Hand-over note after the visit.

The customer builds the clean front ends of chip-making tools. They need a floor-mounted, two-handed transfer robot for 300 mm wafers, working in air at 15 to 35 °C. It moves wafers between three pods and a buffer rack at one end. They expect to take 200 robots a year.

**Where it must reach**
- The pods stand side by side at 505 mm pitch, with SEMI slots at 10 mm pitch. Hands must enter squarely.
- A wafer in a pod has its centre 900 mm in front of the middle of our bolt pattern. In the rack it is 1,250 mm to the side.
- Both hands must serve wafer heights from 850 to 1,400 mm above the floor we bolt to.

**What it must fit**
- Four M12 bolts on 200 x 552 mm, into a steel floor.
- Folded and carrying wafers, no more than 600 mm from front to back, so that the pod openers can work.
- No more than 140 kg without the controller, because of their lifting gear.
- 200 V and clean dry air at 4 bar are on site. The tool's interlocked enclosure guards the robot.

**How it must work**
- 200 wafers an hour, placed within 0.2 mm each time.
- ISO class 1 at the wafer, in a downflow of 0.3 m/s.
- Only the wafer's edge may be touched. A wafer (128 g) must stay held through an emergency stop and through loss of power or air.

**Money and our side**
The factory cost should stay under EUR 20,000 without the controller. We are a machine shop that builds handling equipment. Tooling money is limited to EUR 30,000 for the whole robot, and two fitters do all the assembly in our clean room.

**Design reasoning**

**Three pods, a rack and a 600 mm aisle**

The rack sets the reach. With a hand that puts the wafer centre 350 mm from its wrist, an arm of two links needs 900 mm to get there. Two links of 450 mm would fold into about 590 mm, but at the rack they would be dead straight, with nothing left to steer with. A short arm on a floor rail could serve the pods. It would add more than a metre of guide, cover and moving cable at floor level, and an axis to pay for.

I choose three links: 350, 350 and 386 mm. The first two move together and carry the third joint along a straight line past the pods, up to 700 x sin 80° = 689 mm each way. The third link and the hand add 386 + 350 = 736 mm, so the sideways reach is 1,425 mm from the shoulder. The shoulder stands 278 mm in front of the bolt pattern's middle, which gives 278 + 736 = 1,014 mm toward the pods.

**One motor for the straight line**

The third joint stays on its line only if the elbow turns exactly twice as far as the shoulder, the other way. Two motors could do that in software, but the second one costs a servo, a drive and more cable. One 400 W motor therefore drives both joints. Its belt turns the input of a 100:1 strain wave reducer at the shoulder, and a 1:1 belt takes the same input to a 50:1 unit at the elbow.

The elbow's unit is mounted upside down, so link 1 carries the toothed outer ring of both units. Seen from link 1, the shoulder housing turns 1/100 of the input backward and link 2 turns 1/50 backward, which is exactly two to one. The other way up, link 2 would turn 1/51, and in the wrong direction.

At 3,000 rpm the shoulder turns 3,000 / 1.5 / 101 = 19.8 rpm, as the outer ring is its output. In mid-travel the third joint then runs at 0.7 m x 2.1 rad/s, about 1.5 m/s.

**A lift that stays under the wafers**

Arm and hands take about 250 mm of height, so at the lowest wafer the column must end near 600 mm. A single stage in that height loses 160 mm to its carriage, 20 mm to bumpers and about 30 mm to end plates. That leaves 390 mm of stroke where at least 550 mm is needed. A tall mast would give the stroke, but its guides would shed wear above the wafers.

Two telescoping stages of 330 mm solve it. A fixed column carries a moving column, and a hollow ram of 117 x 302 mm rises from that. Each stage has two size 20 rails and a 16 x 10 ball screw. The 750 W lower motor gives 2π x 2.4 N m / 10 mm x 0.9 = 1,350 N against an estimated 680 N of moving weight. The arm stretched sideways is about 20 kg at 0.7 m, or 140 N m. Over blocks 80 mm apart on two rails that is 0.9 kN a block sideways. The upper screw stands 181 mm off centre, which adds about 0.4 kN. The weight hanging in front of the rails adds about 0.8 kN outward, and the blocks are rated at 17.8 kN.

**Holding a wafer by its rim when everything stops**

A suction hand touches the wafer's back and lets go when the supply fails, so I grip the edge. A spring pushes a roller against the rim and traps the wafer against two pads at the blade's tip. Air only releases it: (36 - 9) x π/4 mm² x 0.4 MPa = 8.5 N, against 4.7 N of spring.

A rising lift that stops from 500 mm/s in 7 mm slows at 18 m/s², which is more than gravity. A wafer on plain ramps would lift off. Pads and roller therefore lean 30° over the rim. At 3.6 N the roller can hold down 3.6 x tan 30° = 2.1 N, and its half of the wafer needs about 0.5 N, or 1.7 N if both stages stop at once.

The blade is 7075 plate, 3 mm thick, and the pads stand 3.2 mm above it. Those 6.2 mm pass through the 9.2 mm between two wafers.

**Two hands on one axis**

A separate third link for each hand would need another large reducer and motor. Instead both hands turn on concentric shafts at the tip of link 3. The outer shaft runs in a 40 x 65 mm crossed roller bearing, and the inner one in two small ball bearings inside it. Each has its own 24 V actuator and a belt whose pulley grooves match the tooth, to avoid backlash. While one hand works, the other stands aside.

**Cables through joints that turn**

The three arm reducers are hollow. Cables and air tubes lie still in a plastic tube through each one, then run into a loose coil that takes the turning by bending. Swing and wrists turn 370°, so their end stops need loose members: a dog in a channel for the swing, a ring for each wrist.

**Keeping wear away from the wafer**

All geared drives lie below the wafers, and every arm joint has a lip seal. The sinking ram displaces 0.035 m² x 0.5 m/s = 63 m³/h. A fan in the moving column's floor should draw about 105 m³/h, so air goes in through the gaps. Only dissipative PEEK touches the wafer.

**What 200 robots a year allows**

- The stand is an A356 sand casting on one core, with 12 mm walls. A die for it would take more than the tooling money.
- The four posts are sawn from two L-shaped 6063 extrusions, since near and far posts are the same section turned end for end. The ram is a third extrusion. Seats, faces and windows are milled.
- Links, plates and brackets are milled from 6061. The links are hollow, with 6 mm walls, because their weight hangs on every joint before them.
- The columns' covers are laser cut from 5052, and most are folded. Small brackets are stainless sheet.
- Pulleys on the reducers are turned from 7075 and hard anodised, as no stock pulley has their bores.

Motors, actuators, reducers, screws, rails, belts, drag chains, cylinders, valves, sensors and fans are bought.

**Order of assembly**

The fixed column is built first and bolted to the stand. The moving frame goes on its sliders, then the ram, floor, screw, motor and covers. The shoulder, with its reducer and motor, is lowered into the ram and then gets its bottom cover. The links are stacked upward, with cables threaded and belts tightened before each lid closes. The lower hand goes on before the upper one.

**Check against the brief**

- Reach: met, 1,014 mm to the front and at least 1,414 mm to the side of the bolt pattern's middle.
- Wafer height: met, 838 to 1,448 mm with either hand, between the limit sensors.
- Square entry: met, for an outer pod the third joint stands about 230 mm off centre, of 689 mm.
- Pod slots: 6.2 mm in 9.2 mm leaves 1.5 mm above and below. The stretched arm's droop must be worked out against it.
- Bolt pattern: met, four M12 on 200 x 552 mm.
- Folded depth with wafers: met, 539 mm.
- Mass: met by estimate, 118 kg. Weigh the first robot.
- Wafer held without power or air: met at rest, by 3.6 N of spring. In motion, the brakes' stopping distance must be worked out against the 7 mm. A power cut and the emergency stop are to be tested.
- Edge contact only: met, 3° ramps hold the rim 1 mm above the blade.
- Supplies: met. The four servo motors take 200 V, and air at 4 bar opens the grips.
- 200 wafers an hour, ISO class 1 and running at 15 to 35 °C: to be tested.
- 0.2 mm over that range: missed as it stands. At the rack the aluminium arm outgrows the steel floor by 1,250 mm x 11 x 10⁻⁶ x 20 K = 0.28 mm. The controller must correct for temperature, and then it is to be tested.
- Two fitters for 200 robots a year: not shown. They have about one working day for each, so the hours must be worked out.
- Cost and tooling: not costed, and to be priced before release. The shared arm motor, the single third link, the sand casting and the shared post section serve them.

Weak spots that stay open:
- The elbow's cable coil bends at its limit and the bends at the tube ends are tight. Both need a check against the cable makers' radii, then a life test.
- The swing motor gives 0.32 x 1.56 = 0.5 N m at its reducer. If the reducer drags 0.3 N m, only about 10 N m remain continuously at the joint. If the cycle's effective torque works out higher, it needs a larger motor.
- The lower wrist needs a gentle ramp to stay under its 3.8 N m peak. That ramp is still to be calculated.
- Lifts that can't fall: missed. Each lift's brake holds through a single belt. If that snaps, the lift can fall on a fitter's arms, so before we release the robot for building, each ball screw must get its own brake that closes when the power is off, but after the motor's, so that a rising lift stops no harder under the wafer. It has to hold 680 N x 10 mm / 2π = 1.1 N m, and more to catch a falling lift. With the ram down, the room below the upper nut is 48 mm high above the tail support's screws, less what the bumper gives. It is 46 mm across, as the front cover stands 23 mm from the screw's axis. A brake that fits in there, a plain end of the screw to carry it, its mount and its own lines to the controller are still to be worked out. The model doesn't have these screw brakes yet.
- One cable may foul the swing's belt guard, so its path must be cleared in the model and checked on the first build.
- The column fan blows out unfiltered, though far below the wafers. A particle count must show whether it needs a filter.

design.py (build123d, millimetres) builds the pieces and their assembly, and ends with product, the parts list, where each made piece names the folder of its shop programs. Its other words: bodies: what moves as one, the first standing still; joins: how the copies of a body hold; joints: a tree, each at 0 in the pose drawn; stops: copies that meet at the end of a range; couples: gears, screws, belts and cables; followers: pushed along until they touch; springs: their two ends; order: each copy with the way it comes from, and how far; show: about six seconds of the product at work; stands: false if it is held, hung or bolted down; mounted: what a wall, door or bench holds; part_of: the larger machine; yearly: how many are made in a year; spec: the ratings, loads, sizes and flows of such a product; drives: what moves each axis; tools: tool points with their payload; harnesses: wires and cables with their ends, holds and runs, cut to length. Part 1 of 9:

FILE: design.py
"""Atmospheric robot for 300 mm wafers: two-stage lift, three-link arm, two edge-grip hands."""

from dataclasses import dataclass
from math import asin, atan2, copysign, cos, degrees, hypot, pi, radians, sin, sqrt, tan

from build123d import *


# Each module is drawn from its own datum: the stand from the floor under its mounting face, a column from its back face
# and the top of its floor plate, the shoulder from its top, a link from its underside on its root axis, and the hands
# from the wrist axis in the gap between them. Pairs of numbers are spans (from, to) or places (x, y).

# ---- Stand
STAND_H, STAND_PAD, STAND_EAR = 531, 2, 527  # top of the back, machined pads on it, top of the flange's ears
STAND_BACK, STAND_TOE = 114, -133
HUMP_HALF, HUMP_KNEE, HUMP_TOP = 186, 408, 56  # the box back: half width, height where it starts to lean, depth at the top
FLANGE_ROOT, FLANGE_EDGE, FLANGE_SEAT = 43, 27, 34
FOOT_H, FOOT_CROWN, FOOT_RELIEF, FOOT_CORNER = 47, 51, 10, 6  # under the washers, and at the parting
NEAR_FOOT, FAR_FOOT = (-289, -224), (247, 311)
NEAR_GUSSET, FAR_GUSSET, GUSSET_H, FAR_KNEE = (-243, -224), (247, 268), 262, 330
NEAR_WEDGE, FAR_WEDGE = 121, 137
ANCHORS = [(x, y) for x in (-110, 90) for y in (-265, 287)]
ANCHOR_HOLE, ANCHOR_SEAT, SEAT_R, ANCHOR_L, WASHER_T = 14, 25, 5.5, 65, 2.5  # ISO 4017 M12 into the steel floor of the host machine
STAND_PADS = [(-220, -175), (-24, 24), (175, 220)]
STAND_HOLE_X, STAND_HOLE_Y = 31, 187
STAND_WALL, STAND_RIB, MOUNT_HALF, PARTING = 12, 10, 216, 1  # the mould parts just behind the mounting face
DRAFT, ROOM_DRAFT, CAST_EDGE, CAST_BLEND, CAST_STOCK = 1, 2, 2.5, 4, 4

# ---- Both columns
COLUMN_HALF, COLUMN_H = 220, 539  # height between floor plate and top plate
BACK_T, WEB_T = 12, 14
WEB_IN, WEB_MID = COLUMN_HALF - WEB_T, COLUMN_HALF - WEB_T / 2
POST_SCREW_Y, EDGE_SCREW_X = 197.5, -6.5
SHEET, FRAME_SHEET = 1.5, 2  # bent on an inside radius of one thickness
STROKE, RAISED = 330, 295  # stroke of each stage, and how far the first one stands up
RAIL_L, RAIL_W, RAIL_H, RAIL_PITCH, RAIL_SINK, RAIL_Z = 500, 20, 17.5, 60, 8.5, 255
BLOCK_H, BLOCK_W, BLOCK_L, BLOCK_HOLES = 30, 44, 77.5, (32, 36)
SLIDER_H, BLOCK_ZS = 160, (40, 120)
BUMPER_D, BUMPER_H = 16, 10
SCREW_D, SCREW_LEAD, SCREW_L, SCREW_TOP = 16, 10, 460, 463  # ball screw, hung from its top shoulder
JOURNAL_D, JOURNAL_L, DRIVE_END_D, DRIVE_END_L, TAIL_D, TAIL_L = 12, 40, 10, 29, 10, 11
SCREW_KEY, KEY_L, KEY_SUNK, CIRCLIP_GROOVE, CIRCLIP_T = 3, 16, 1.8, 9.6, 1  # DIN 6885 and DIN 471
NUT_D, NUT_L, NUT_FLANGE, NUT_FLATS, NUT_FLANGE_T, NUT_PCD = 28, 57, 48, 40, 10, 38
THRUST_PILOT, THRUST_SEAT, THRUST_FLANGE, THRUST_L, THRUST_PCD = 36, 19, 10, 31, 44  # support FK12
TAIL_PILOT, TAIL_SEAT, TAIL_FLANGE, TAIL_PCD, TAIL_BEARING, TAIL_BEARING_W = 34, 8, 7, 42, 26, 8  # support FF12
BRACKET_Z = (455, SCREW_TOP + THRUST_SEAT)
LIFT_BELT_Z, LIFT_MOTOR_Z, BELT_WINDOW_Z = 522, 500, (511, 533)
LEDGE_W, LEDGE_D, LEDGE_H, MOTOR_PLATE_T, TENSION = 70, 20, 30, 8, 4  # TENSION: travel in the slots
LEAD_IN, POST_FILLET = 0.5, 2

# ---- Fixed column
FIXED_Z, FIXED_D, FIXED_FLOOR, FIXED_TOP = 13, 101.5, 10, 12
FIXED_FOOT = (-36, 180)  # inner corner of a post's foot
FIXED_RAIL = (-10.5, 150)
FIXED_SCREW = (-52, 0)
FIXED_REACH = 70  # motor axis from the post
SLOT_W, COVER_TOP, COVER_SIDE, COVER_END = 20, 16, 19.5, 205
EYE_HOLES = [(-25, y) for y in (-191, 191)]
FIXED_ACCESS, FIXED_ACCESS_SIZE, FIXED_ACCESS_PITCH = (-60.5, 302), (66, 72), 48
ACCESS_CORNER = 10
SLIDER_BASE, SLIDER_WEB, SLIDER_HEEL, SLIDER_GROOVE = 12, 16, -19.5, (7, 52)
BRIDGE_X, BRIDGE_Z, BRACKET_NECK, BRACKET_HEAD = (-86, -62), (65, 105), 23, (-26, -6, 40)
HEEL_X, HEEL_Z = (-24, -10.5), 422  # the screw bracket's heel stands on a ledge in the back plate
FIXED_BUMPERS, BRACKET_BUMPERS = [(-50, -150), (-50, 150)], [(-70, -31), (-70, 31)]
BOX_X, BOX_Y, BOX_Z, BOX_RETURN = (-101, -2), 405, (321, 539), 66
BOX_MID = sum(BOX_X) / 2
FAN_AT, STAY_Y, STAY_Z, STAY_H, STAY_FOOT = (-36, 290), 355, 426, 60, 24  # two stays tie the connector panel to the post
SIGNAL_SOCKET, ENCODER_SOCKET, POWER_SOCKET = (-38, 498), (-30, 444), (-45, 352.5)
AIR_INLET, AIR_OUTLET, EARTH_STUD = (-62, 462), (-62, 409), (-62, 387)
TUBE_D, THIN_TUBE_D = 4, 2  # air tubes in the columns, and in the arm
INLET_UNION, OUTLET_UNION, ARM_UNION = (12, 27, TUBE_D), (10, 15, TUBE_D), (10, 15, THIN_TUBE_D)  # thread, length outside, tube outside; all take TUBE_D behind
UNION_BACK, D_BACK, POWER_BACK = 14, 9, 18  # behind the panel's face
POWER_ROWS, POWER_PITCH, POWER_PIN, PIN_L, EARTH_LEAD = (2, 5, 6, 5, 6, 5, 2), 4.2, 1.6, 6, 2  # the middle row is earth, and meets first
D_SHELL, D_CUT_OUT = (5.7, 10.7), (2.7, 12.3)  # IEC 60807-3 rear shell and front-mount cut-out: shorter than the screws' pitch by, and wide
M4_NUT = (4, 7, 3.2)  # thread, across flats, height
JACK_POST_HEX, JACK_POST_L, JACK_STUD_L, SERRATED_T = 5, 5, 6, 0.5
SERRATED = {4: ("Serrated washer", 4.3, 8, SERRATED_T), 3: ("Small serrated washer", 3.2, 6, 0.4)}  # DIN 6798 A
CLINCH_NUTS, CLINCH_SHANK = {3: (4.2, 6.3, 1.5), 4: (5.4, 7.9, 2)}, 0.9  # hole, body across and high

# ---- Moving column and ram
MOVING_X, MOVING_D, MOVING_FLOOR, MOVING_TOP, FRONT_T = -110, 138, 18, 10, 3
MOVING_Z = FIXED_Z - FIXED_FLOOR + MOVING_FLOOR + RAISED
MOVING_H, MOVING_FRONT = COLUMN_H + MOVING_TOP, FRONT_T - MOVING_D
MOVING_FOOT, MOVING_RAIL, MOVING_SCREW, MOVING_REACH = (-50, 170), (-48, 183), (-112, 181), 56
MOVING_ACCESS, MOVING_ACCESS_SIZE, MOVING_ACCESS_PITCH = (-61.5, 235), (89, 100), 66
DOWELS = [(y, z) for y in (-POST_SCREW_Y, POST_SCREW_Y) for z in (124, 424)]
DOWEL_D, DOWEL_L, DOWEL_SUNK, DOWEL_GRIP = 6, 16, 5, 0.02
SENSOR_BAR_Y, SENSOR_BAR_Z, SENSOR_BAR_T, SENSOR_HOLE = 161, (414, 524), 6, (164, 367)
MOVING_BUMPERS, TOP_BUMPERS = [(-82, -162), (-82, 162)], [(-105, -184), (-83, 162)]
COLUMN_FAN_AT, VENT_X, VENT_Y, VENT_MOUTH, VENT_ROOF = (-72, 10), (-92, -20), (-150, 66), (-195, 145), 6  # the fan blows down through a recess that widens to the front
GUARD_WIRE, GUARD_RINGS = 1.6, (28, 44, 60, 76)  # its finger guard
RAM_X, RAM_HALF, RAM_CORNER, RAM_GAP = (-133, -16), 151, 15, 2
RAM_MID, RAM_D = sum(RAM_X) / 2, RAM_X[1] - RAM_X[0]
RAM_LOW, RAM_WALL, RAM_SIDE, RAM_BOSS_Y = 50, 6, 12, 77
WING_T, WING_FLANGE, WING_OUT, WING_BACK, LUG_Z = 10, 8, 205, -36, (80, 106)
HORN_TOP, HORN_Y = COLUMN_H - BUMPER_H - STROKE, 165  # both wings meet a bumper at once, so the ram is not racked
HATCH_T, CAP_D, CAP_T, CAP_AT, PORT_D = 4, 55, 2, (-64.5, -104), 36
HOOD_X, HOOD_Y, HOOD_Z = (-137, -3), 342, (340, 530)
DUCT_D, DUCT_Z = 21.5, (-16, 339)

# ---- Way of the cables: air, motor lines and signals lie side by side in three lanes
LANE, LANE_X, BRACKET_SHEET = 11, -79, 3  # pitch; the middle lane from the connector box to the fixed column's floor
SADDLE_L, SADDLE_W, SADDLE_H, SADDLE_BASE = 13, 9, 6, 3
CLEAT_L, CLEAT_W, CLEAT_H, CLEAT_GROOVES = 12, 44, 12, (8, 10, 8)
POST_WINDOW, SENSOR_WAY, SENSOR_WAY_Z = ((-96, -58), (314, 346)), 9, 461  # in the fixed far post
PLATE_WINDOW, DUCT_NOTCH, SENSOR_NOTCH = ((134, 166), (12, 48)), (-36, (0, 28)), (-26, (468, 484))  # in the moving back plate and far post
CHAIN_R, CHAIN_W, CHAIN_H, CHAIN_IN_W, CHAIN_IN_H, CHAIN_PITCH, CHAIN_LINKS = 38, 38, 19, 32, 15, 26, 21
CHAIN_FLOOR, CHAIN_GAP, CHAIN_OFF, CHAIN_DIVIDER = 3, 0.3, 3, 6  # floor of an end link; play in the end bracket, and beside the chain; separators from its middle
CHAIN_END_W, CHAIN_END_Z, CHAIN_END_HOLES, CHAIN_PIN = 42, (-20, 4, 16), -12, 6  # the end bracket's heel, the ends of its floor and cheeks, and its screws, from the chain's end
LOWER_CHAIN_AT, LOWER_CHAIN_END, UPPER_CHAIN_AT, UPPER_CHAIN_END = (-34, 35.2, 60), 337, (-50, 46, 112), -4  # the anchored end, and the other one above it
ANCHOR_HALF, ANCHOR_LEG, CHAIN_PLATE_Z = 25, 30, (42, 116)
RISER_X, RISER_PITCH, SHELF_X, SHELF_Y, SHELF_Z, SHELF_LEG = -65, 20, (-115, -34), -85, 480, 24  # in the ram
SHELF_UNIONS = [(RISER_X + RISER_PITCH, y) for y in (-121, -99)]
SHELF_SOCKETS = {"Swing power socket": (-65, -118.5, 4.2, 4), "Arm power socket": (-65, -95.5, 4.2, 2),
                 "Swing signal socket": (-85, -110, 3, 10), "Arm encoder socket": (-104, -100, 3, 3)}  # x, y, pitch, contacts in each of two rows
SOCKET_Z, SOCKET_EAR, SOCKET_BARB = (-12, 12), 2, 0.6

# ---- Limit sensors, junction board and encoder cell
SENSOR_W, SENSOR_L, SENSOR_H, SENSOR_BASE, SENSOR_SLOT, SENSOR_TOWER = 13.4, 19, 15.5, 4, 6, 6  # L: from the beam to the socket's mouth
FLAG_L, FLAG_TIP, OVERTRAVEL = 34, 8.5, 10  # a flag cuts the beam OVERTRAVEL before the bumper; a lift stops from full speed in 7
LOWER_FLAG_Z, UPPER_FLAG_Z, UPPER_FLAG_X = 63, 158, -42
BOARD_W, BOARD_H, BOARD_T, STANDOFF_D, STANDOFF_L = 76, 58, 1.6, 4.2, 10
BOARD_AT, BOARD_HOLES = (266, 455), (34, 22)
CELL_D, CELL_L, CELL_STUD, CLIP_T, CLIP_W, CLIP_REACH, STUD_L, STUD_HOLE = 14.5, 50.5, (311, 370), 1.4, 12, 15, 12, 4.02

# ---- Arm
SHOULDER_X, SHOULDER_R, SHOULDER_H, EAR_HALF, EAR_T = -288, 70, 87, 82, 10
SHOULDER_FACE = MOVING_X + RAM_X[0] - SHOULDER_X  # the ram's front, from the shoulder axis
SHOULDER_END = SHOULDER_FACE + RAM_D - RAM_WALL - 1
SHOULDER_SEAT, SHOULDER_DECK, SHOULDER_STEP, SHOULDER_WALL = -13, -30, -61.5, 8
TUBE_BRIDGE_Z, TUBE_BRIDGE_HALF, BRIDGE_LUG = (-62, -58), 54, 5
TUBE_TIPS, TUBE_WALL, TUBE_PLAY = (46.5, 51.5, 44), 1.5, 0.2  # the shoulder's tube ends at this height in link 1, the elbow's and the swing's in link 2
WINDER_HUB, WINDER_Z, WINDER_FLAT, TRUNK_D = 7, (3, 10), 10, 8.8  # a winder on each tube's tip leads the cables out to their coil
FORMER_AT, FORMER_R = (21, -7), 20  # they bend round its former on that radius
TUBE_HEAD, TUBE_HEAD_H, TUBE_SPIGOT = 44, 7, 30  # the swing's tube hangs under the belt guard, inside its pulley
COIL_FLOOR_Z, COIL_FLOOR_END, COIL_POST_D, DRUM_D, DRUM_H = 35.5, 142, 12, 48, 8.5  # the floors under the shoulder's and the elbow's coils
SHOULDER_RING_D, SHOULDER_RING_T = 137, 3  # covers the screws of the shoulder reducer
LINK_L, LINK3_L, LINK_GAP = 350, 386, 3
LINK1_H, LINK1_R, LINK1_KNEE = 64, (70, 66), (275, 76)  # radii at root and tip; KNEE: where the taper begins
LINK2_H, LINK2_R = 68, 68
LINK3_H, LINK3_R, LINK3_KNEE = 70, (68, 40), (240, 71)
FOLD, HAND_TURN = 2.7, 178.3  # link 1 from the x axis; the hands from link 3
SHOULDER_RANGE, SWING_RANGE, WRIST_RANGE = 160, 370, 370
LID_T, LID_RIM, LID_END, LINK_EDGE, CROWN_EDGE = 4, 2.5, 296, 0.5, 1
LINK_WALL, LINK_FLOOR, HUB_T, HUB_END, BOSS_R, POCKET_R, CUTTER_R = 6, 5, 11, 68, 7, 8.5, 6.5
UNDER_T, UNDER_START, UNDER3_START, UNDER_SKIN = 3, 252, 65, 1  # covers of the undersides; what their pockets leave
CROWN_R, CROWN_END, CROWN_H, CROWN_CORNER = 58, 291, 16.5, 20  # raised lid of link 3
CROWN_WALL, WINDOW_HALF, DECK_T, WRIST_DECK = 2.5, 43, 6, 14
MOUNT_T, ELBOW_MOUNT_T = 9, 11  # rings between the swing reducer and link 3, and between the elbow reducer and link 2
LABYRINTH, SHAFT_FLAT = 0.5, 0.5  # gap round a reducer in the link that covers it; flats under set screws
STOP_D, STOP_L, STOP_FLOOR_END = 8, 24, 72  # ISO 8734; link 1's thick floor reaches over the groove
STOP_R, STOP_GROOVE, STOP_PAST = 64, 4.5, 2  # the shoulder's stop pin runs in a groove of link 1 that ends STOP_PAST degrees beyond the range
DOG_R, DOG_W, DOG_ARC, DOG_Z, DOG_PLAY = 48, 14, 40, (-5.5, 5), 0.3  # the swing turns more than once round, so a lug of link 3 first shifts a dog along this channel
DOG_TOOTH, DOG_TOOTH_ARC, DOG_TOP, STOP_LUG_ARC, STOP_ROOM_D = 6.6, 11, 17, 14, 122  # its tooth stands up through the seal holder
BUFFER_W, BUFFER_T, BUFFER_ARC = 11, 10, 20  # a buffer at each end takes the 4.6 J of a swing at full speed in 6 mm, with 1.7 kN
DOG_TOUCH = (DOG_TOOTH_ARC + STOP_LUG_ARC) / 2  # from the lug's middle to the dog's
DOG_SWEEP = round(SWING_RANGE - 360 + 2 * (STOP_PAST + DOG_TOUCH))
STOP_RING_D, STOP_COLLAR, STOP_NOTCH, STOP_TOOTH, STOP_TAB, STOP_NOSE = 56, 44, (14, 17), (19.5, 4), (33.3, 5), (30.6, 6)  # the wrists' stops; pairs: from the axis, width
TAB_TOUCH = degrees(atan2(STOP_NOSE[1] / 2, STOP_NOSE[0]) + asin(STOP_TAB[1] / 2 / STOP_NOSE[0]))  # from the block's nose to a ring's tab
RING_LOST = degrees(asin(STOP_NOTCH[1] / STOP_COLLAR) - asin(STOP_TOOTH[1] / STOP_COLLAR))  # a ring turns so far each way on its pulley
ARM_LUG, ARM_LUG_T = (32, 82.5), 8  # lugs on the shoulder's sides, under the hatches: length, and reach from the middle
PLATE_T, PLATE_HALF, PAD_IN = 4, 56, 44  # slotted plates in link 3
SWING_LEDGE_IN, SWING_LEDGE_T = 31.5, 14  # the swing motor's plate lies on two ledges and is screwed from above
SLIP = 0.03  # play of a pulley on its shaft or pilot; the bores are masked from the coat
BELT_PITCH, BELT_BACK, BELT_LAND, BELT_TOOTH, TOOTH_R = 5, 1.2, 0.57, 2.06, 1.49  # HTD 5M
GROOVE_R, GROOVE_TIP, PULLEY_FLANGE, PULLEY_HUB = 1.56, 0.48, 1.5, 8  # the wrists' pulleys have grooves of the tooth's own radius, without backlash
RING_H, RING_FLANGE, RING_MID, RING_SEAT, RING_SINK = 11, 1, 6, 8, 4  # the arm's own pulleys, flanged on one side
OUTPUT_THREAD, INPUT_THREAD, PILOT = 8, 5, 2  # depths of the reducers' tapped holes, and of the seat that centres a link on an output
COLLAR_W, COLLAR_T = 8.5, 2  # of the cable tubes
THROUGH_BELT, THROUGH_SHAFT, THROUGH_HUB = 24, 29, 46  # the elbow belt and the end of the input shaft, past the outputs of shoulder and elbow; the pulleys' hubs
IDLER_X, IDLER_Y, IDLER_D, IDLER_BORE, IDLER_W, IDLER_TRAVEL = 122, -14.4, 30, 10, 9, 14  # from mid-slot it gives 2.2 of belt or takes up 2.7
IDLER_FOOT, IDLER_FOOT_Z, IDLER_SHOULDER = (52, 24), (-12, -4), 14  # under the idler
ACTUATOR_SQ, ACTUATOR_L, ACTUATOR_PILOT, ACTUATOR_OUT, ACTUATOR_PCD, ACTUATOR_NOSE = 50, 35.5, 46, 33.5, 25.5, 13
LOWER_BELT_Z, UPPER_BELT_Z, FLAT_MOTOR_Z = 30.5, 17, 58  # in link 3
OUTER_D, OUTER_BEARING, OUTER_BEARING_W, OUTER_FLANGE, OUTER_TOP, OUTER_PCD = 40, 65, 10, 47, 75, 32  # the wrist bearings' seats are k5 and H7
INNER_D, INNER_BEARING, INNER_BEARING_W, INNER_BORE, INNER_NECK, INNER_FLANGE = 15, 24, 5, 10, 18, 32
SHAFT_NUT_D, SHAFT_NUT_T, SHAFT_NUT_SUNK, INNER_SET_Z, PRELOAD = 25, 4, 3, 5, 0.05  # the nut clamps pulley, inner rings and a spacer that is PRELOAD short
OUTER_LOW, OUTER_BORE, LEAD_WAY = LOWER_BELT_Z + RING_MID, 21.5, (14.5, 7)  # WAY: floor and width of the groove for the lower hand's lead
HUB_FLAT, HUB_FLAT_Z = 14, (44.5, 54.5)  # seat of the saddle that ties the lead to the shaft
LEAD_HOLE = (-LEAD_WAY[0] - LEAD_WAY[1] / 2, 0)
CLAMP_D, CLAMP_BORE, CLAMP_T, CLAMP_GAP, WRIST_NUT_D, WRIST_NUT_T = 79, 57, 3, 0.3, 49, 5

# ---- Seals keep the wear of bearings and belts from the wafer
SEALS = {"Shoulder seal": (90, 100, 4), "Elbow seal": (90, 100, 4), "Swing seal": (115, 125, 4),
         "Outer wrist seal": (OUTER_FLANGE, CLAMP_BORE, CLAMP_T), "Inner wrist seal": (INNER_NECK, 24, 3)}  # shaft, seat, width
SEAL_GRIP, HOLDER_D, HOLDER_H, SEAL_BOSS_D, SEAL_BOSS_H = 0.1, SEALS["Swing seal"][0], 7.5, 30, 4.5  # GRIP: of the lip on its shaft, and of the rim in its seat
GASKET_T, GASKET_GAP, GASKET_STOP_D, CROWN_LIP = 1.5, 1, 8, 1  # a lid comes down on metal when its gasket is squeezed to the gap

# ---- Hands; side is 1 for the upper and -1 for the lower
HAND_Z = 101  # above the underside of link 3
WRIST_FRONT, WRIST_HALF, WRIST_KNEE, WRIST_LID = 68, 40, 17, 2
WRIST_R, WRIST_Z = {1: 31, -1: 39}, {1: (1, 21), -1: (-27, -3)}
WRIST_SEAT, WRIST_FLOOR, WRIST_ROOM = {1: 3, -1: OUTER_TOP - HAND_Z}, 5, 26
CASE_X, CASE_HALF, CASE_IN, CASE_OUT, CASE_NOTCH = (24, 193), 41, 0.5, 12.5, 172
CASE_FLOOR, CASE_ROOM, CASE_LID_X, CASE_LID_HALF, CASE_LID_STEP = 11, (38, 160), (26.5, 163), 38.5, (63, 27.5)
LID_BOSS_D, LID_BOSS_H = 7, 5.5
WAFER_R, WAFER_T, WAFER_X = 150, 0.775, 350  # SEMI M1 wafer, 300 mm
PORT_PITCH = 505  # SEMI E15.1 load ports
BLADE_T, BLADE_PITCH = 3, 10  # the slot pitch of a SEMI E47.1 pod
BLADE_ROOT, BLADE_KNEE, BLADE_TIP, BLADE_NOTCH, NOTCH_R = (164, 37), (394, 91.5), (482, 74), (315, 22), 28
TINE_KNEE = 464
TIP_PAD_Y, REAR_PAD_Y, PAD_W, PAD_H = 84, 28, 10, 3.2
TIP_PAD, REAR_PAD = (-10, 0, 5.5), (-4.5, 3.5, 8.5)  # start of the ramp, backstop and end, outward from the wafer's edge
PAD_SUNK, PAD_SEAT, PAD_RAMP = 1, 1, 3  # pocket depth, wafer above the blade, ramp in degrees
GRIP_LEAN, LIP_LAND = 30, 0.3  # tip pads and roller lean over the wafer's rim and hold it down
LIP = round((PAD_H - LIP_LAND - PAD_SEAT - WAFER_T) * tan(radians(GRIP_LEAN)), 2)  # so far; the hand goes 2 further in as it sets a wafer down
GRIP_PAST = 2.5  # in an empty hand the pusher runs this far past the wafer's edge
PUSH_W, PUSH_T, PUSH_X, PUSH_NOSE, PUSH_GAP = 13, 2, (178, 201), 188, 0.3  # GAP: above the blade
ROLLER_D, ROLLER_H, ROLLER_PLAY, TONGUE_T = 12, PAD_H - PUSH_GAP, 0.1, 1.7  # the pusher's nose rolls along the rim, so a wafer that lies aside is centred
ROLLER_BORE, ROLLER_RECESS, BUSH_FLANGE, BUSH_FLANGE_T = 3.5, 6, 5.5, 0.6
ROLLER_X, BUSH_H = WAFER_X - WAFER_R + GRIP_PAST + LIP - ROLLER_D / 2, ROLLER_H + ROLLER_PLAY
GRIP_STROKE, GRIP_X, GRIP_AXIS = 7, 104, 6.5  # the cylinder's rear end, and its axis

# ---- Grip drive on the case lid, from the cylinder's rear end and axis; z points away from the lid
GRIP_BASE = CASE_IN + SHEET - GRIP_AXIS
GRIP_L, GRIP_W, GRIP_TOP, GRIP_PORT_Y = 20, 16, 4, 5.25
GRIP_BORE, GRIP_ROD, BARREL_X, PISTON_L, ROD_THREAD = 6, 3, (3, 15), 4, (36, 41)
SPRING_D, SPRING_WIRE, SPRING_COILS, SPRING_FREE = 4.4, 0.4, 14, 28  # 3.6 N on the wafer's edge, with the air off
PUSH_HEAD, HEAD_T, VANE_Y, VANE_T = (ROD_THREAD[0], 46), 7, 16, 1  # the vane hangs in the slots of the grip board's switches
SWITCH_L, SWITCH_W, SWITCH_H, SWITCH_SLOT, SWITCH_FLOOR = 4, 5.5, 4, 3, 1.1
SWITCH_XS = (PUSH_HEAD[1] - GRIP_STROKE + 1, PUSH_HEAD[0] - 1.5 * GRIP_PAST, PUSH_HEAD[1] - GRIP_PAST / 2)  # lit when drawn back, at the rim or past it, and short of the empty hand's stop
GUIDE_X, GUIDE_Y, GUIDE_W, GUIDE_H, GUIDE_PITCH = (8, 33), -16, 5, 3.6, 15  # miniature guide, size 5
CARRIAGE_X, CARRIAGE_L, CARRIAGE_W, CARRIAGE_H, CARRIAGE_HOLES, CARRIAGE_THREAD = 24, 16, 12, 6, 8, 3
STOP_Y, STOP_LUG, ANVIL_X, ANVIL_W, STOP_SCREW_L, M3_HEAD, M3_NUT = -14, 41, (52, 55.5), 8, 8, 2, (3, 5.5, 2.4)
GRIP_BOARD_X, GRIP_BOARD_Y, GRIP_BOARD_EAR, GRIP_BOARD_Z, GRIP_BOARD_T, GRIP_TIE = (-34, 51), (9, 23, 29.5), (-6, 36), -3, 1.2, (-28, 13)

# ---- Wiring and air in the arm
TIE_BOSS_D, LINK1_TIES, LINK2_TIES = 16, [(196, -37, 10)], [(98, 0, 31), (246, 0, 10)]
COIL_FLOOR_TIES, LINK1_CLEAT_AT = [(80, -35), (132, -35)], (240, -25)
MANIFOLD_L, MANIFOLD_W, MANIFOLD_H, MANIFOLD_AT = 44, 30, 14, (180, -20, 10)
GALLERY_Y, GALLERY_Z, OUTLET_ZS, AIRWAY = 5, 9, (3.5, 9.5), 1.6  # supply on -y, exhaust on +y; an outlet for each valve
VALVE_W, VALVE_L, VALVE_BASE, VALVE_H, VALVE_PITCH = 10, 26, 8, 26, 10.5
FITTING_D, FITTING_L, FITTING_THREAD, BARB_L, BARB_THREAD, BARB_HEX = 8, 15, 3.5, 7, 3, 4.5
THROTTLE_D, THROTTLE_L, THROTTLE_H, THROTTLE_AXIS, THROTTLE_LUG = 6, 20, 11, 3.5, 3
GUARD_X, GUARD_HALF, GUARD_TIES = (-26, 44, 120), 53, [(62, 30), (104, 35)]
THROTTLE_AT, THROTTLE_TONGUE = [(32.5, -9), (39, -9)], (49, (-20, 2))  # on the swing motor's plate
WRIST_BOARD_W, WRIST_BOARD_L, WRIST_BOARD_X, BOARD_SPACER = 28, 103, 158, 3
FLAT_SOCKETS, ACTUATOR_LEAD = [(35.5, -8, z) for z in (-34, -18)], (28.5, 12, -14)
TRAY_X, TRAY_Z, TRAY_PAD, TRAY_GAP, POST_X, POST_L, COIL_D = 274, 41, 288, 0.6, 340, 24, 62
GROMMET_AT, GROMMET_BORE, GROMMET_HOLE, GROMMET_D = (290, -8), 6, 9, 12
LEAD_CLIP, LEAD_CLIP_R = (3.2, 1, 8, 6, 3), 17  # P-clip under the inner wrist pulley: bore, band, width, reach, screw

# ---- Screws: pitch, clearance hole, counterbore, cap head, button head (across, high), key
METRIC = {2: (0.4, 2.4, 4.4, 3.8, None, 1.5), 2.5: (0.45, 2.9, 5.5, 4.5, None, 2), 3: (0.5, 3.4, 6, 5.5, (5.7, 1.65), 2.5), 4: (0.7, 4.5, 8, 7, (7.6, 2.2), 3),
          5: (0.8, 5.5, 10, 8.5, (9.5, 2.75), 4), 6: (1, 6.6, 11, 10, (10.5, 3.3), 5), 8: (1.25, 9, 15, 13, (14, 4.4), 6)}
STANDARD = {"Cap": "ISO4762", "High-tensile": "ISO4762", "Button": "ISO7380", "Countersunk": "ISO10642", "Set": "ISO4026"}
X, Y, Z = Vector(1, 0, 0), Vector(0, 1, 0), Vector(0, 0, 1)
AIR, POWER, SIGNAL = range(3)  # the lanes
CUT, KEEP, FLIP, SIDES = Mode.SUBTRACT, Mode.INTERSECT, Rot(180, 0, 0), (-1, 1)


@dataclass
class Screws:
    """Like screws that enter at points along way; heads lie sink deep, and the thread begins grip behind the entry."""
    kind: str
    d: float
    length: float
    way: Vector
    points: list
    grip: float = 0
    sink: float = 0

    @property
    def name(self):
        return "Jack post" if self.kind == "Jack" else f"{self.kind} screw M{self.d}x{self.length}"

    def entries(self, at=Pos()):
        return [at * Plane(point, z_dir=-self.way).location for point in self.points]


@dataclass(frozen=True)
class Motor:
    """A servo motor: flange on z = 0, shaft up."""
    square: float
    pcd: float
    screw: float
    pilot: float
    pilot_h: float
    flange: float
    shaft: float
    shaft_l: float
    key: float
    length: float

    @property
    def sockets(self):
        """The mouths of the sockets for power and encoder."""
        return [(side * self.square / 5, self.square / 2 + 9, -round(share * self.length)) for side, share in ((-1, 0.45), (1, 0.8))]


@dataclass(frozen=True)
class Fan:
    """An axial fan that blows down through z = 0, on screws of that length."""
    square: float
    thick: float
    pitch: float
    bore: float
    hub: float
    screw: float


@dataclass(frozen=True)
class Reducer:
    """A hollow strain wave unit of the hat type: the flanged housing holds the flexspline, and the output is the circular spline.
    Seat of the flange on z = 0; the output points up, and enters its link at out_z."""
    flange: float
    flange_t: float
    pcd: float
    screw: float
    body: float
    depth: float
    out_z: float
    out_d: float
    out_pcd: float
    out_count: int
    in_z: float
    in_d: float
    in_pcd: float
    shaft: float
    bore: float

    @property
    def pulley(self):
        return Pos(0, 0, self.in_z - RING_SEAT)


@dataclass(frozen=True)
class Belt:
    """An endless toothed belt from the driven pulley at the origin, which has a groove at the angle groove, to the driver on +x.
    Between like pulleys at fixed centres, an idler (x, y, radius at the pitch line) presses the run on -y inward."""
    length: float
    width: float
    driven: int
    driver: int
    groove: float = 0
    centres: float = 0
    idler: tuple = ()

    @property
    def radii(self):
        return pitch_radius(self.driven), pitch_radius(self.driver)

    @property
    def span(self):
        r1, r2 = self.radii
        free = self.length - pi * (r1 + r2)
        return self.centres or (free + sqrt(free**2 - 8 * (r1 - r2) ** 2)) / 4

    @property
    def lean(self):
        return asin((self.radii[0] - self.radii[1]) / self.span)

    @property
    def first_tooth(self):
        return (pi / 2 - self.lean - radians(self.groove)) * self.radii[0] % BELT_PITCH

    @property
    def driver_turn(self):
        return degrees(pi / 2 - self.lean - (self.first_tooth - self.span * cos(self.lean)) / self.radii[1])

    @property
    def stretches(self):
        """Length and radius of each run and wrap, clockwise from the driven pulley."""
        (r1, r2), a, run = self.radii, self.lean, (self.span * cos(self.lean), 0)
        if not self.idler:
            return [run, (r2 * (pi - 2 * a), r2), run, (r1 * (pi + 2 * a), r1)]
        x, y, r = self.idler
        (l1, a1), (l2, a2) = ((sqrt(dx**2 + y**2 - (r + r1) ** 2), atan2(y, dx) + asin((r + r1) / hypot(dx, y))) for dx in (x, self.span - x))
        return [run, (r2 * (pi + a2), r2), (l2, 0), (r * (a1 + a2), -r), (l1, 0), (r1 * (pi + a1), r1)]

    def point(self, s, out):
        """The point s along the loop and out beyond the pitch line."""
        s, normal = s % self.length, pi / 2 - self.lean
        x, y = self.radii[0] * cos(normal), self.radii[0] * sin(normal)
        for length, radius in self.stretches:
            step, s = min(max(s, 0), length), s - length
            chord, bend = (2 * radius * sin(step / radius / 2), step / radius) if radius else (step, 0)
            x, y, normal = x + chord * sin(normal - bend / 2), y - chord * cos(normal - bend / 2), normal - bend
        return x + out * cos(normal), y + out * sin(normal)


def pitch_radius(teeth):
    return teeth * BELT_PITCH / (2 * pi)


def about(middle, size):
    return middle - size / 2, middle + size / 2


def ring(pcd, angles, z, at=(0, 0)):
    return [(at[0] + pcd / 2 * cos(radians(a)), at[1] + pcd / 2 * sin(radians(a)), z) for a in angles]


def pairs(places, z):
    """Places on both sides of y = 0."""
    return sorted({(x, side * y, z) for x, y in places for side in SIDES})


def turn(angle):
    return Rot(0, 0, angle)


def facing(point, out, along):
    """A place on a face: z points out of it, x along it."""
    return Plane(point, x_dir=along, z_dir=out).location


def lanes(x, y, z, pitch=LANE):
    return [(x + k * pitch, y, z) for k in (-1, 0, 1)]


def between_heads(angle):
    """A pulley of the elbow belt is turned on by whole teeth, until a key reaches its set screws between the output's screws."""
    step = 360 / SIZE_25.out_count
    return min((angle + k * 360 / ELBOW_BELT.driver for k in range(ELBOW_BELT.driver // 3)), key=lambda a: abs(a % step - step / 2)) % 360


def saddles(out, points, length=8):
    """The screws of tie saddles that stand at points of a face."""
    return Screws("Countersunk", 3, length, -out, [tuple(Vector(point) + out * SADDLE_BASE) for point in points], SADDLE_BASE)


# ---- Drives
FOUR, SIX, TWELVE = range(45, 360, 90), range(0, 360, 60), range(0, 360, 30)
MOTOR_750, MOTOR_400 = Motor(80, 90, 6, 70, 3, 8, 19, 35, 6, 150), Motor(60, 70, 5, 50, 3, 7.5, 14, 30, 5, 136)
MOTOR_ARM, MOTOR_FLAT = Motor(60, 70, 5, 50, 3, 7.5, 14, 30, 5, 100), Motor(60, 70, 4, 50, 3, 7, 8, 25, 3, 56.2)
FAN_50, FAN_92 = Fan(50, 15, 40, 48, 26, 20), Fan(92, 38, 82.5, 88, 40, 50)  # through guard and recess the large one draws 105 m3/h; the sinking ram displaces 63
SIZE_25 = Reducer(115, 9, 102, 4, 90, 27.5, 21, 76, 57, 12, -33.5, 42, 35.5, 35, 29)
SIZE_20 = Reducer(95, 8, 84, 3, 74, 25.5, 19, 62, 46, 8, -31.5, 34, 27.5, 26, 21)
SHOULDER_RATIO, JOINT_RATIO, ACTUATOR_RATIO = 100, 50, 50  # one input turns the elbow twice as fast as the shoulder, so the elbow's unit takes up to half the drive's torque
FIXED_BELT, MOVING_BELT = Belt(700, 15, 24, 24), Belt(330, 15, 24, 24)
ELBOW_BELT = Belt(870, 9, 33, 33, centres=LINK_L, idler=(IDLER_X, IDLER_Y, IDLER_D / 2 + BELT_BACK))
SHOULDER_TURN, ELBOW_TURN = between_heads(0), between_heads(ELBOW_BELT.driver_turn)  # of the input shafts, in link 1
ARM_BELT, LINK3_BELT = Belt(370, 9, 36, 24, FOLD + SHOULDER_TURN), Belt(365, 9, 39, 25)
LOWER_BELT, UPPER_BELT = Belt(450, 9, 36, 30, HAND_TURN - 180), Belt(575, 9, 36, 30, HAND_TURN - 180)
MOVING_BELT_TURN = degrees(asin((COLUMN_HALF + MOVING_REACH - MOVING_SCREW[1]) / MOVING_BELT.span))
MOVING_MOTOR_X = round(MOVING_SCREW[0] + MOVING_BELT.span * cos(radians(MOVING_BELT_TURN)), 1)
HAT1, HAT3 = SHOULDER_SEAT + SIZE_25.out_z - LINK_GAP, SIZE_20.out_z - LINK_GAP  # where the reducers meet the links, above their undersides
ARM_BELT_Z, ELBOW_BELT_Z = SHOULDER_SEAT + SIZE_25.in_z - RING_SEAT + RING_MID, HAT1 + THROUGH_BELT
ELBOW_FACE = ELBOW_BELT_Z + THROUGH_BELT  # the elbow's unit is turned over, and stands on its output here in link 1
HAT2 = ELBOW_FACE + SIZE_25.out_z - LINK1_H - LINK_GAP
HUB2 = HAT2 + SIZE_25.depth + LABYRINTH  # top of link 2's thick floor
LINK3_BELT_Z = FLAT_MOTOR_Z + BRACKET_SHEET + RING_MID
KEY_SEAT = Pos(DRIVE_END_D / 2 - KEY_SUNK, 0, JOURNAL_L + DRIVE_END_L - KEY_L / 2 - 3) * Rot(0, 90, 0)
CIRCLIP_Z = -SCREW_L - TAIL_BEARING_W - CIRCLIP_T
ARM_MOTOR_Z = SHOULDER_STEP - MOTOR_PLATE_T
STOP_PIN = Pos(STOP_R, 0, LINK_GAP + STOP_GROOVE - LABYRINTH - STOP_L)
SHOULDER_BRIDGE, FLANGE_TURN = Pos(0, 0, TUBE_BRIDGE_Z[0]), turn(15)
ELBOW_BRIDGE = Pos(LINK_L, 0, ELBOW_FACE - THROUGH_SHAFT - 1 - PLATE_T) * turn(-33)  # in link 1
ELBOW_HUB, LINK1_CLEAT = Pos(LINK_L, 0, ELBOW_FACE) * FLIP, Pos(*LINK1_CLEAT_AT, LINK_FLOOR) * turn(18)
THROUGH_PULLEY = Pos(0, 0, SIZE_25.out_z + THROUGH_BELT - RING_MID)
TUBE_LENGTHS = (LINK_GAP + TUBE_TIPS[0] - TUBE_BRIDGE_Z[0], LINK1_H + LINK_GAP + TUBE_TIPS[1] - ELBOW_BRIDGE.position.Z, LINK2_H + LINK_GAP + LINK3_H + BOARD_SPACER - TUBE_TIPS[2])
TUBE_TURNS = [turn(angle) for angle in (10, 160, 180)]  # they point the winders' formers
WINDERS = [at * Pos(0, 0, length) for at, length in zip(TUBE_TURNS, TUBE_LENGTHS)]
INNER_TURN = 140  # the inner wrist pulley's set screws face into the link
INNER_PULLEY = Pos(0, 0, UPPER_BELT_Z + RING_MID) * turn(INNER_TURN) * FLIP
LEAD_CLIP_SEAT = Pos(LEAD_CLIP_R, 0, RING_H)
INNER_LOW = UPPER_BELT_Z + RING_MID - RING_H + SHAFT_NUT_SUNK - SHAFT_NUT_T
ARM_PLATE, ACTUATOR_PULLEY = Pos(round(ARM_BELT.span), 0, ARM_MOTOR_Z), Pos(0, 0, ACTUATOR_NOSE + RING_SEAT) * FLIP
IDLER = Pos(IDLER_X, IDLER_Y, ELBOW_BELT_Z - IDLER_W / 2)
ACTUATOR_AT = {side: (LINK3_L - belt.span, z - RING_MID + RING_SEAT + ACTUATOR_NOSE) for side, belt, z in ((-1, LOWER_BELT, LOWER_BELT_Z), (1, UPPER_BELT, UPPER_BELT_Z))}
SWING_PLATE, PLATE_PADS = Pos(round(LINK3_BELT.span), 0, FLAT_MOTOR_Z), [(round(x), z) for x, z in ACTUATOR_AT.values()]  # in link 3
VALVES = [Pos(x, 0, MANIFOLD_H) for x in about(0, VALVE_PITCH)]
AIR_PORTS, GRIP_OUTLETS = [facing((-MANIFOLD_L / 2, side * GALLERY_Y, GALLERY_Z), -X, Y) for side in SIDES], [facing((MANIFOLD_L / 2, 0, z), X, Y) for z in OUTLET_ZS]
CYLINDER_PORT, GRIP_BOARD = facing((0, GRIP_PORT_Y, 0), -X, Z), Pos(0, 0, GRIP_BOARD_Z)
GRIP = {side: (Pos() if side > 0 else FLIP) * Pos(GRIP_X, 0, GRIP_AXIS) for side in SIDES}
GUARD, WRIST_BOARD, TRAY = Pos(0, 0, LINK3_H + BOARD_SPACER), Pos(WRIST_BOARD_X, 0, LINK3_H + BOARD_SPACER), Pos(0, 0, TRAY_Z - FRAME_SHEET)
THROTTLES = [Pos(*at, BRACKET_SHEET) * turn(90 * side) for at, side in zip(THROTTLE_AT, SIDES)]

# ---- Where the modules stand
STAND = Pos(0, 0, ANCHOR_L - WASHER_T - FOOT_H)  # the anchor bolts end on z = 0; all other places are measured from the stand
FIXED, MOVING = Pos(0, 0, FIXED_Z), Pos(MOVING_X, 0, MOVING_Z)
SLIDER_Z = FIXED_Z + BUMPER_H + RAISED
SLIDER_X = FIXED_RAIL[0] - BLOCK_H
SLIDERS = [Pos(SLIDER_X, side * FIXED_RAIL[1], SLIDER_Z) for side in SIDES]
FIXED_LEDGE, MOVING_LEDGE = Pos(FIXED_SCREW[0], COLUMN_HALF, LIFT_MOTOR_Z), Pos(MOVING_MOTOR_X, COLUMN_HALF, LIFT_MOTOR_Z)
FIXED_DOOR, MOVING_DOOR = (Pos(x, -COLUMN_HALF, z) * Rot(90, 0, 0) for x, z in (FIXED_ACCESS, MOVING_ACCESS))
FAN, LOWER_CHAIN, UPPER_CHAIN, SHELF = Pos(*FAN_AT, BOX_Z[0] + FRAME_SHEET), Pos(LOWER_CHAIN_AT), Pos(UPPER_CHAIN_AT), Pos(0, 0, SHELF_Z)
STAYS = [Pos(x - side * (SHEET + FRAME_SHEET), 0, STAY_Z) * Rot(0, 90 + 90 * side, 0) for side, x in zip(SIDES, BOX_X)]
CHAIN_PLATE = Pos(LOWER_CHAIN_AT[0] - SLIDER_X, -BLOCK_W / 2 - 1 - BRACKET_SHEET, 0)  # on the far slider
CHAIN_FOOT = Pos(UPPER_CHAIN_AT[0], UPPER_CHAIN_AT[1] + 2 * CHAIN_R - CHAIN_H / 2 - CHAIN_GAP - CHAIN_FLOOR, 0)
PLATE_CHAIN_END, FOOT_CHAIN_END = Pos(0, 0, FIXED_Z + LOWER_CHAIN_AT[2] + LOWER_CHAIN_END - SLIDER_Z), Pos(0, 0, UPPER_CHAIN_AT[2] + UPPER_CHAIN_END) * turn(180)
POST_CLEATS, FLOOR_CLEAT = [facing((LANE_X, WEB_IN, z), -Y, -Z) for z in (270, 140, 65)], facing((LANE_X, 120, 0), Z, -Y)
SLIDER_CLEAT = facing((MOVING_X - SLIDER_X + 8, CLEAT_H - SLIDER_WEB / 2, SLIDER_GROOVE[0] + CLEAT_W / 2), -Y, -X)
BEAMS = (OVERTRAVEL, STROKE + FLAG_L - OVERTRAVEL)  # above a flag's lower edge at the bottom of the stroke
LOWER_FLAG_X, UPPER_FLAG_Y = SLIDER_X - SLIDER_BASE - SHEET / 2, RAM_HALF + WING_FLANGE + SHEET / 2
LOWER_SENSORS = [facing((LOWER_FLAG_X, WEB_IN, BUMPER_H + LOWER_FLAG_Z + z), -Y, Z) for z in BEAMS]
UPPER_SENSORS = [facing((-BACK_T - SENSOR_BAR_T, UPPER_FLAG_Y, UPPER_FLAG_Z + z), -X, way) for z, way in zip(BEAMS, (Z, -Z))]
BOARD = facing((HOOD_X[1] - SHEET - STANDOFF_L, *BOARD_AT), -X, -Y)
CELL_CLIP = facing((HOOD_X[1] - SHEET - FRAME_SHEET, *CELL_STUD), -X, Y)
BONDS = {"Fixed far post": facing((-30, COLUMN_HALF, 352), Y, -X), "Moving far post": facing((-80, COLUMN_HALF, 145), Y, -Z), "Ram": facing((RISER_X, RAM_SIDE - RAM_HALF, 435), Y, -Z),
         "Shoulder housing": facing((90, -SHOULDER_R, -20), -Y, X), "Link 1": Pos(177, -9, 10) * turn(-60), "Link 2": Pos(195, 22, 10),
         "Link 3": Pos(132, 48.5, LINK3_H) * turn(-90)}  # the earth point of each module that carries motor lines; its wires leave along x
SHOULDER = Pos(SHOULDER_X, 0, MOVING_Z + MOVING_H)
LINK1 = SHOULDER * Pos(0, 0, LINK_GAP) * turn(FOLD)

LINK2 = LINK1 * Pos(LINK_L, 0, LINK1_H + LINK_GAP) * turn(180 - 2 * FOLD)
LINK3 = LINK2 * Pos(LINK_L, 0, LINK2_H + LINK_GAP) * turn(180)
WRIST = LINK3 * Pos(LINK3_L, 0, 0) * turn(HAND_TURN)
HAND = WRIST * Pos(0, 0, HAND_Z)
TIP_PADS = [Pos(WAFER_X, 0) * turn(side * degrees(asin(TIP_PAD_Y / WAFER_R))) * Pos(WAFER_R, 0) for side in SIDES]
REAR_PADS = [Pos(WAFER_X, 0) * turn(180 + side * degrees(asin(REAR_PAD_Y / WAFER_R))) * Pos(WAFER_R, 0) for side in SIDES]


def on_panel(place):
    """A place on the connector panel: z points out, x up."""
    return facing((place[0], BOX_Y, place[1]), Y, Z)


# ---- Screw patterns in sight
STAND_BOLTS = Screws("Cap", 8, 45, -X, [(FLANGE_ROOT, side * 206, 514 - 120 * k) for side in SIDES for k in range(4)], FLANGE_ROOT, FLANGE_ROOT - FLANGE_SEAT)
STAND_PLUG = Screws("Button", 8, 10, -Z, [(STAND_HOLE_X, 0, STAND_H + STAND_PAD)])  # closes the thread for an eye bolt
FIXED_RIM = [(-87, WEB_MID), (-43, WEB_MID), *((EDGE_SCREW_X, y) for y in (43, 128, WEB_MID))]
FIXED_TOP_SCREWS = Screws("Cap", 5, 16, -Z, pairs(FIXED_RIM, COLUMN_H + FIXED_TOP), FIXED_TOP, 5.5)
TOP_PLUGS = Screws("Button", 8, 10, -Z, pairs([(-58, 100), (-18, 100)], COLUMN_H + FIXED_TOP))  # close the threads for the lifting bracket
FIXED_POST_SCREWS = Screws("Cap", 6, 20, -X, [(0, side * POST_SCREW_Y, 528 - 125 * k) for side in SIDES for k in range(5)], BACK_T, 6.5)
COVER_TOP_SCREWS = Screws("Button", 4, 8, -Z, pairs([(-93, y) for y in (0, 126, 177)], COLUMN_H + FIXED_TOP + SHEET), SHEET)
COVER_SIDE_SCREWS = {side: Screws("Button", 4, 8, -side * Y, [(-94.5, side * (COLUMN_HALF + SHEET), z) for z in zs], SHEET) for side, zs in ((-1, (259, 527)), (1, (20, 259)))}
COVER_FRONT_SCREWS = Screws("Button", 4, 8, X, [(-FIXED_D - SHEET, side * y, z) for side in SIDES for y, z in ((WEB_MID, 92), (WEB_MID, 182), (40, -5), (126, -5), (177, -5))], SHEET)
FIXED_ACCESS_SCREWS, MOVING_ACCESS_SCREWS = (Screws("Button", 4, 8, -Z, pairs([(0, pitch / 2)], SHEET), SHEET) for pitch in (FIXED_ACCESS_PITCH, MOVING_ACCESS_PITCH))
BOX_SIDE_SCREWS = {side: Screws("Button", 3, 6, -side * X, [(x, 347, z) for z in (374, 513)], SHEET) for side, x in zip(SIDES, BOX_X)}
BOX_TOP_SCREWS = Screws("Button", 4, 8, -Z, [(x, 360, BOX_Z[1]) for x in about(BOX_MID, 60)], SHEET)
TIE_SCREW = Screws("Button", 3, 5, -X, [(BOX_X[1], 257, 511)], SHEET)
MOVING_RIM = [(-100, WEB_MID), (-43, WEB_MID), (-42, 177), (EDGE_SCREW_X, WEB_MID), (EDGE_SCREW_X, 161)]
MOVING_TOP_SCREWS = Screws("Cap", 5, 12, -Z, pairs(MOVING_RIM, MOVING_H), MOVING_TOP, 5.5)
MOVING_POST_SCREWS = Screws("Cap", 6, 20, -X, [(0, side * POST_SCREW_Y, 514 - 60 * k) for side in SIDES for k in range(9)], BACK_T, 6.5)
SENSOR_BAR_SCREWS = Screws("Cap", 4, 12, -X, [(0, SENSOR_BAR_Y, z) for z in (424, 514)], BACK_T, 5)
HATCH_SCREWS = Screws("Countersunk", 4, 10, -Z, pairs([(RAM_MID + side * x, y) for side in SIDES for x, y in ((35.5, 144), (51.5, RAM_BOSS_Y))], MOVING_H), HATCH_T)
CAP_SCREWS = Screws("Countersunk", 2, 6, -Z, ring(46, (0, 120, 240), CAP_T), CAP_T)
HOOD_SCREWS = {side: Screws("Button", 3, 6, -side * X, [(x, 316, 381), (x, 257, 396)], SHEET) for side, x in zip(SIDES, HOOD_X)}
STANDOFF_SCREWS = Screws("Button", 3, 6, -X, [(HOOD_X[1], y, z) for y in about(BOARD_AT[0], BOARD_HOLES[0]) for z in about(BOARD_AT[1], BOARD_HOLES[1])], SHEET)
ROOF_SCREWS = {side: Screws("Button", 3, 8, -side * X, [(x - side * SHEET, 285, 534.5)], FRAME_SHEET) for side, x in zip(SIDES, HOOD_X)}
DUCT_SCREWS = Screws("Button", 4, 30, -Y, [(x, COLUMN_HALF + DUCT_D, z) for x in (-122, -50) for z in (20, 269)], DUCT_D)
EAR_SCREWS = Screws("Cap", 6, 20, X, [(SHOULDER_FACE - EAR_T, side * 76, z) for side in SIDES for z in (-20, -76)], EAR_T)
SHOULDER_RING_SCREWS = Screws("Countersunk", 3, 10, -Z, ring(127, FOUR, 0), SHOULDER_RING_T)
LID1_SCREWS = Screws("Countersunk", 4, 10, -Z, pairs([(-29, 45), (77, 53), (168, 53), (259, 53)], LINK1_H), LID_T)
LID2_SCREWS = Screws("Countersunk", 4, 10, -Z, pairs([(-27, 50), (77, 53), (168, 53), (259, 53)], LINK2_H), LID_T)
LID1_PLUG = Screws("Button", 4, 6, -Z, [(222, -56, LINK1_H)])  # closes the thread for a zeroing jig
LINK2_PLUG = Screws("Button", 4, 6, Z, [(198, 0, 0)])
CROWN_SCREWS = Screws("Countersunk", 3, 25, -Z, pairs([(-26, 46), (77, 52), (179, 52), (280, 46)], LINK3_H + CROWN_H), CROWN_H)
WRIST_LID_SCREWS = {1: Screws("Countersunk", 2, 6, -Z, pairs([(64, 29), (41, 36), (-26, 0)], WRIST_Z[1][1] + WRIST_LID), WRIST_LID),
                    -1: Screws("Countersunk", 2, 6, -Z, pairs([(17, 34), (-35, 0)], WRIST_Z[-1][1] + WRIST_LID), WRIST_LID)}
CASE_LID_SCREWS = {side: Screws("Countersunk", 3, 12, -side * Z, pairs([(84, 34), (158, 34)], side * CASE_OUT), CASE_OUT - CASE_IN - LID_BOSS_H) for side in SIDES}
BLADE_SCREWS = {side: Screws("Countersunk", 3, length, -side * Z, pairs([(171, 31), (177, 14)], side * CASE_OUT), grip, sink) for side, length, grip, sink in
                ((1, 10, CASE_OUT - BLADE_PITCH / 2, 0.5), (-1, 8, CASE_OUT - BLADE_PITCH / 2 - BLADE_T, 0))}

# ---- Hidden screw patterns
FIXED_FLOOR_SCREWS = Screws("Cap", 5, 12, Z, pairs(FIXED_RIM[:4], -FIXED_FLOOR), FIXED_FLOOR, 5.5)
MOVING_FLOOR_SCREWS = Screws("Cap", 5, 20, Z, pairs([*MOVING_RIM[:2], (EDGE_SCREW_X, 80)], -MOVING_FLOOR), MOVING_FLOOR, 7)
RAIL_SCREWS = Screws("Cap", 5, 16, X, [(-RAIL_H, 0, RAIL_PITCH * k) for k in range(-4, 5)], RAIL_H, RAIL_SINK)
BLOCK_PLACES = [(y, middle + z) for middle in BLOCK_ZS for y in about(0, BLOCK_HOLES[0]) for z in about(0, BLOCK_HOLES[1])]
BLOCK_THREADS = Screws("Cap", 5, 6, X, [(-BLOCK_H, y, z - BLOCK_ZS[0]) for y, z in BLOCK_PLACES[:4]])
SLIDER_SCREWS = Screws("High-tensile", 5, 12, X, [(-SLIDER_BASE, y, z) for y, z in BLOCK_PLACES], SLIDER_BASE, 5.2)
WING_BLOCK_SCREWS = Screws("High-tensile", 5, 10, X, [(MOVING_RAIL[0] - BLOCK_H - WING_T, side * MOVING_RAIL[1] + y, BUMPER_H + z) for side in SIDES for y, z in BLOCK_PLACES], WING_T, 5.2)
BRIDGE_SCREWS = {side: Screws("Cap", 8, 30, -side * Y, [(sum(BRIDGE_X) / 2, side * (FIXED_RAIL[1] + SLIDER_WEB / 2), z) for z in (75, 95)], SLIDER_WEB) for side in SIDES}
COLUMN_SCREWS = Screws("Cap", 6, 20, X, [(MOVING_X - BACK_T - SLIDER_X, 0, z) for z in (60, 90, 120, 150)], BACK_T, 6.5)
NUT_SCREWS = Screws("Cap", 5, 20, Z, ring(NUT_PCD, (45, 90, 135, 225, 270, 315), -NUT_FLANGE_T), NUT_FLANGE_T)
THRUST_SCREWS = Screws("Cap", 4, 20, -Z, ring(THRUST_PCD, FOUR, THRUST_SEAT + THRUST_FLANGE), THRUST_FLANGE)
TAIL_SCREWS = Screws("Cap", 4, 16, -Z, ring(TAIL_PCD, FOUR, TAIL_FLANGE), TAIL_FLANGE)
FIXED_BRACKET_SCREWS = Screws("Cap", 6, 16, -X, [(0, y, z) for y in (-13, 13) for z in (432, 475)], -HEEL_X[1], 6.5)
MOVING_BRACKET_SCREWS = Screws("Cap", 6, 16, -Y, [(x, COLUMN_HALF, 462) for x in about(MOVING_SCREW[0], 30)], WEB_T - 2, 6.5)
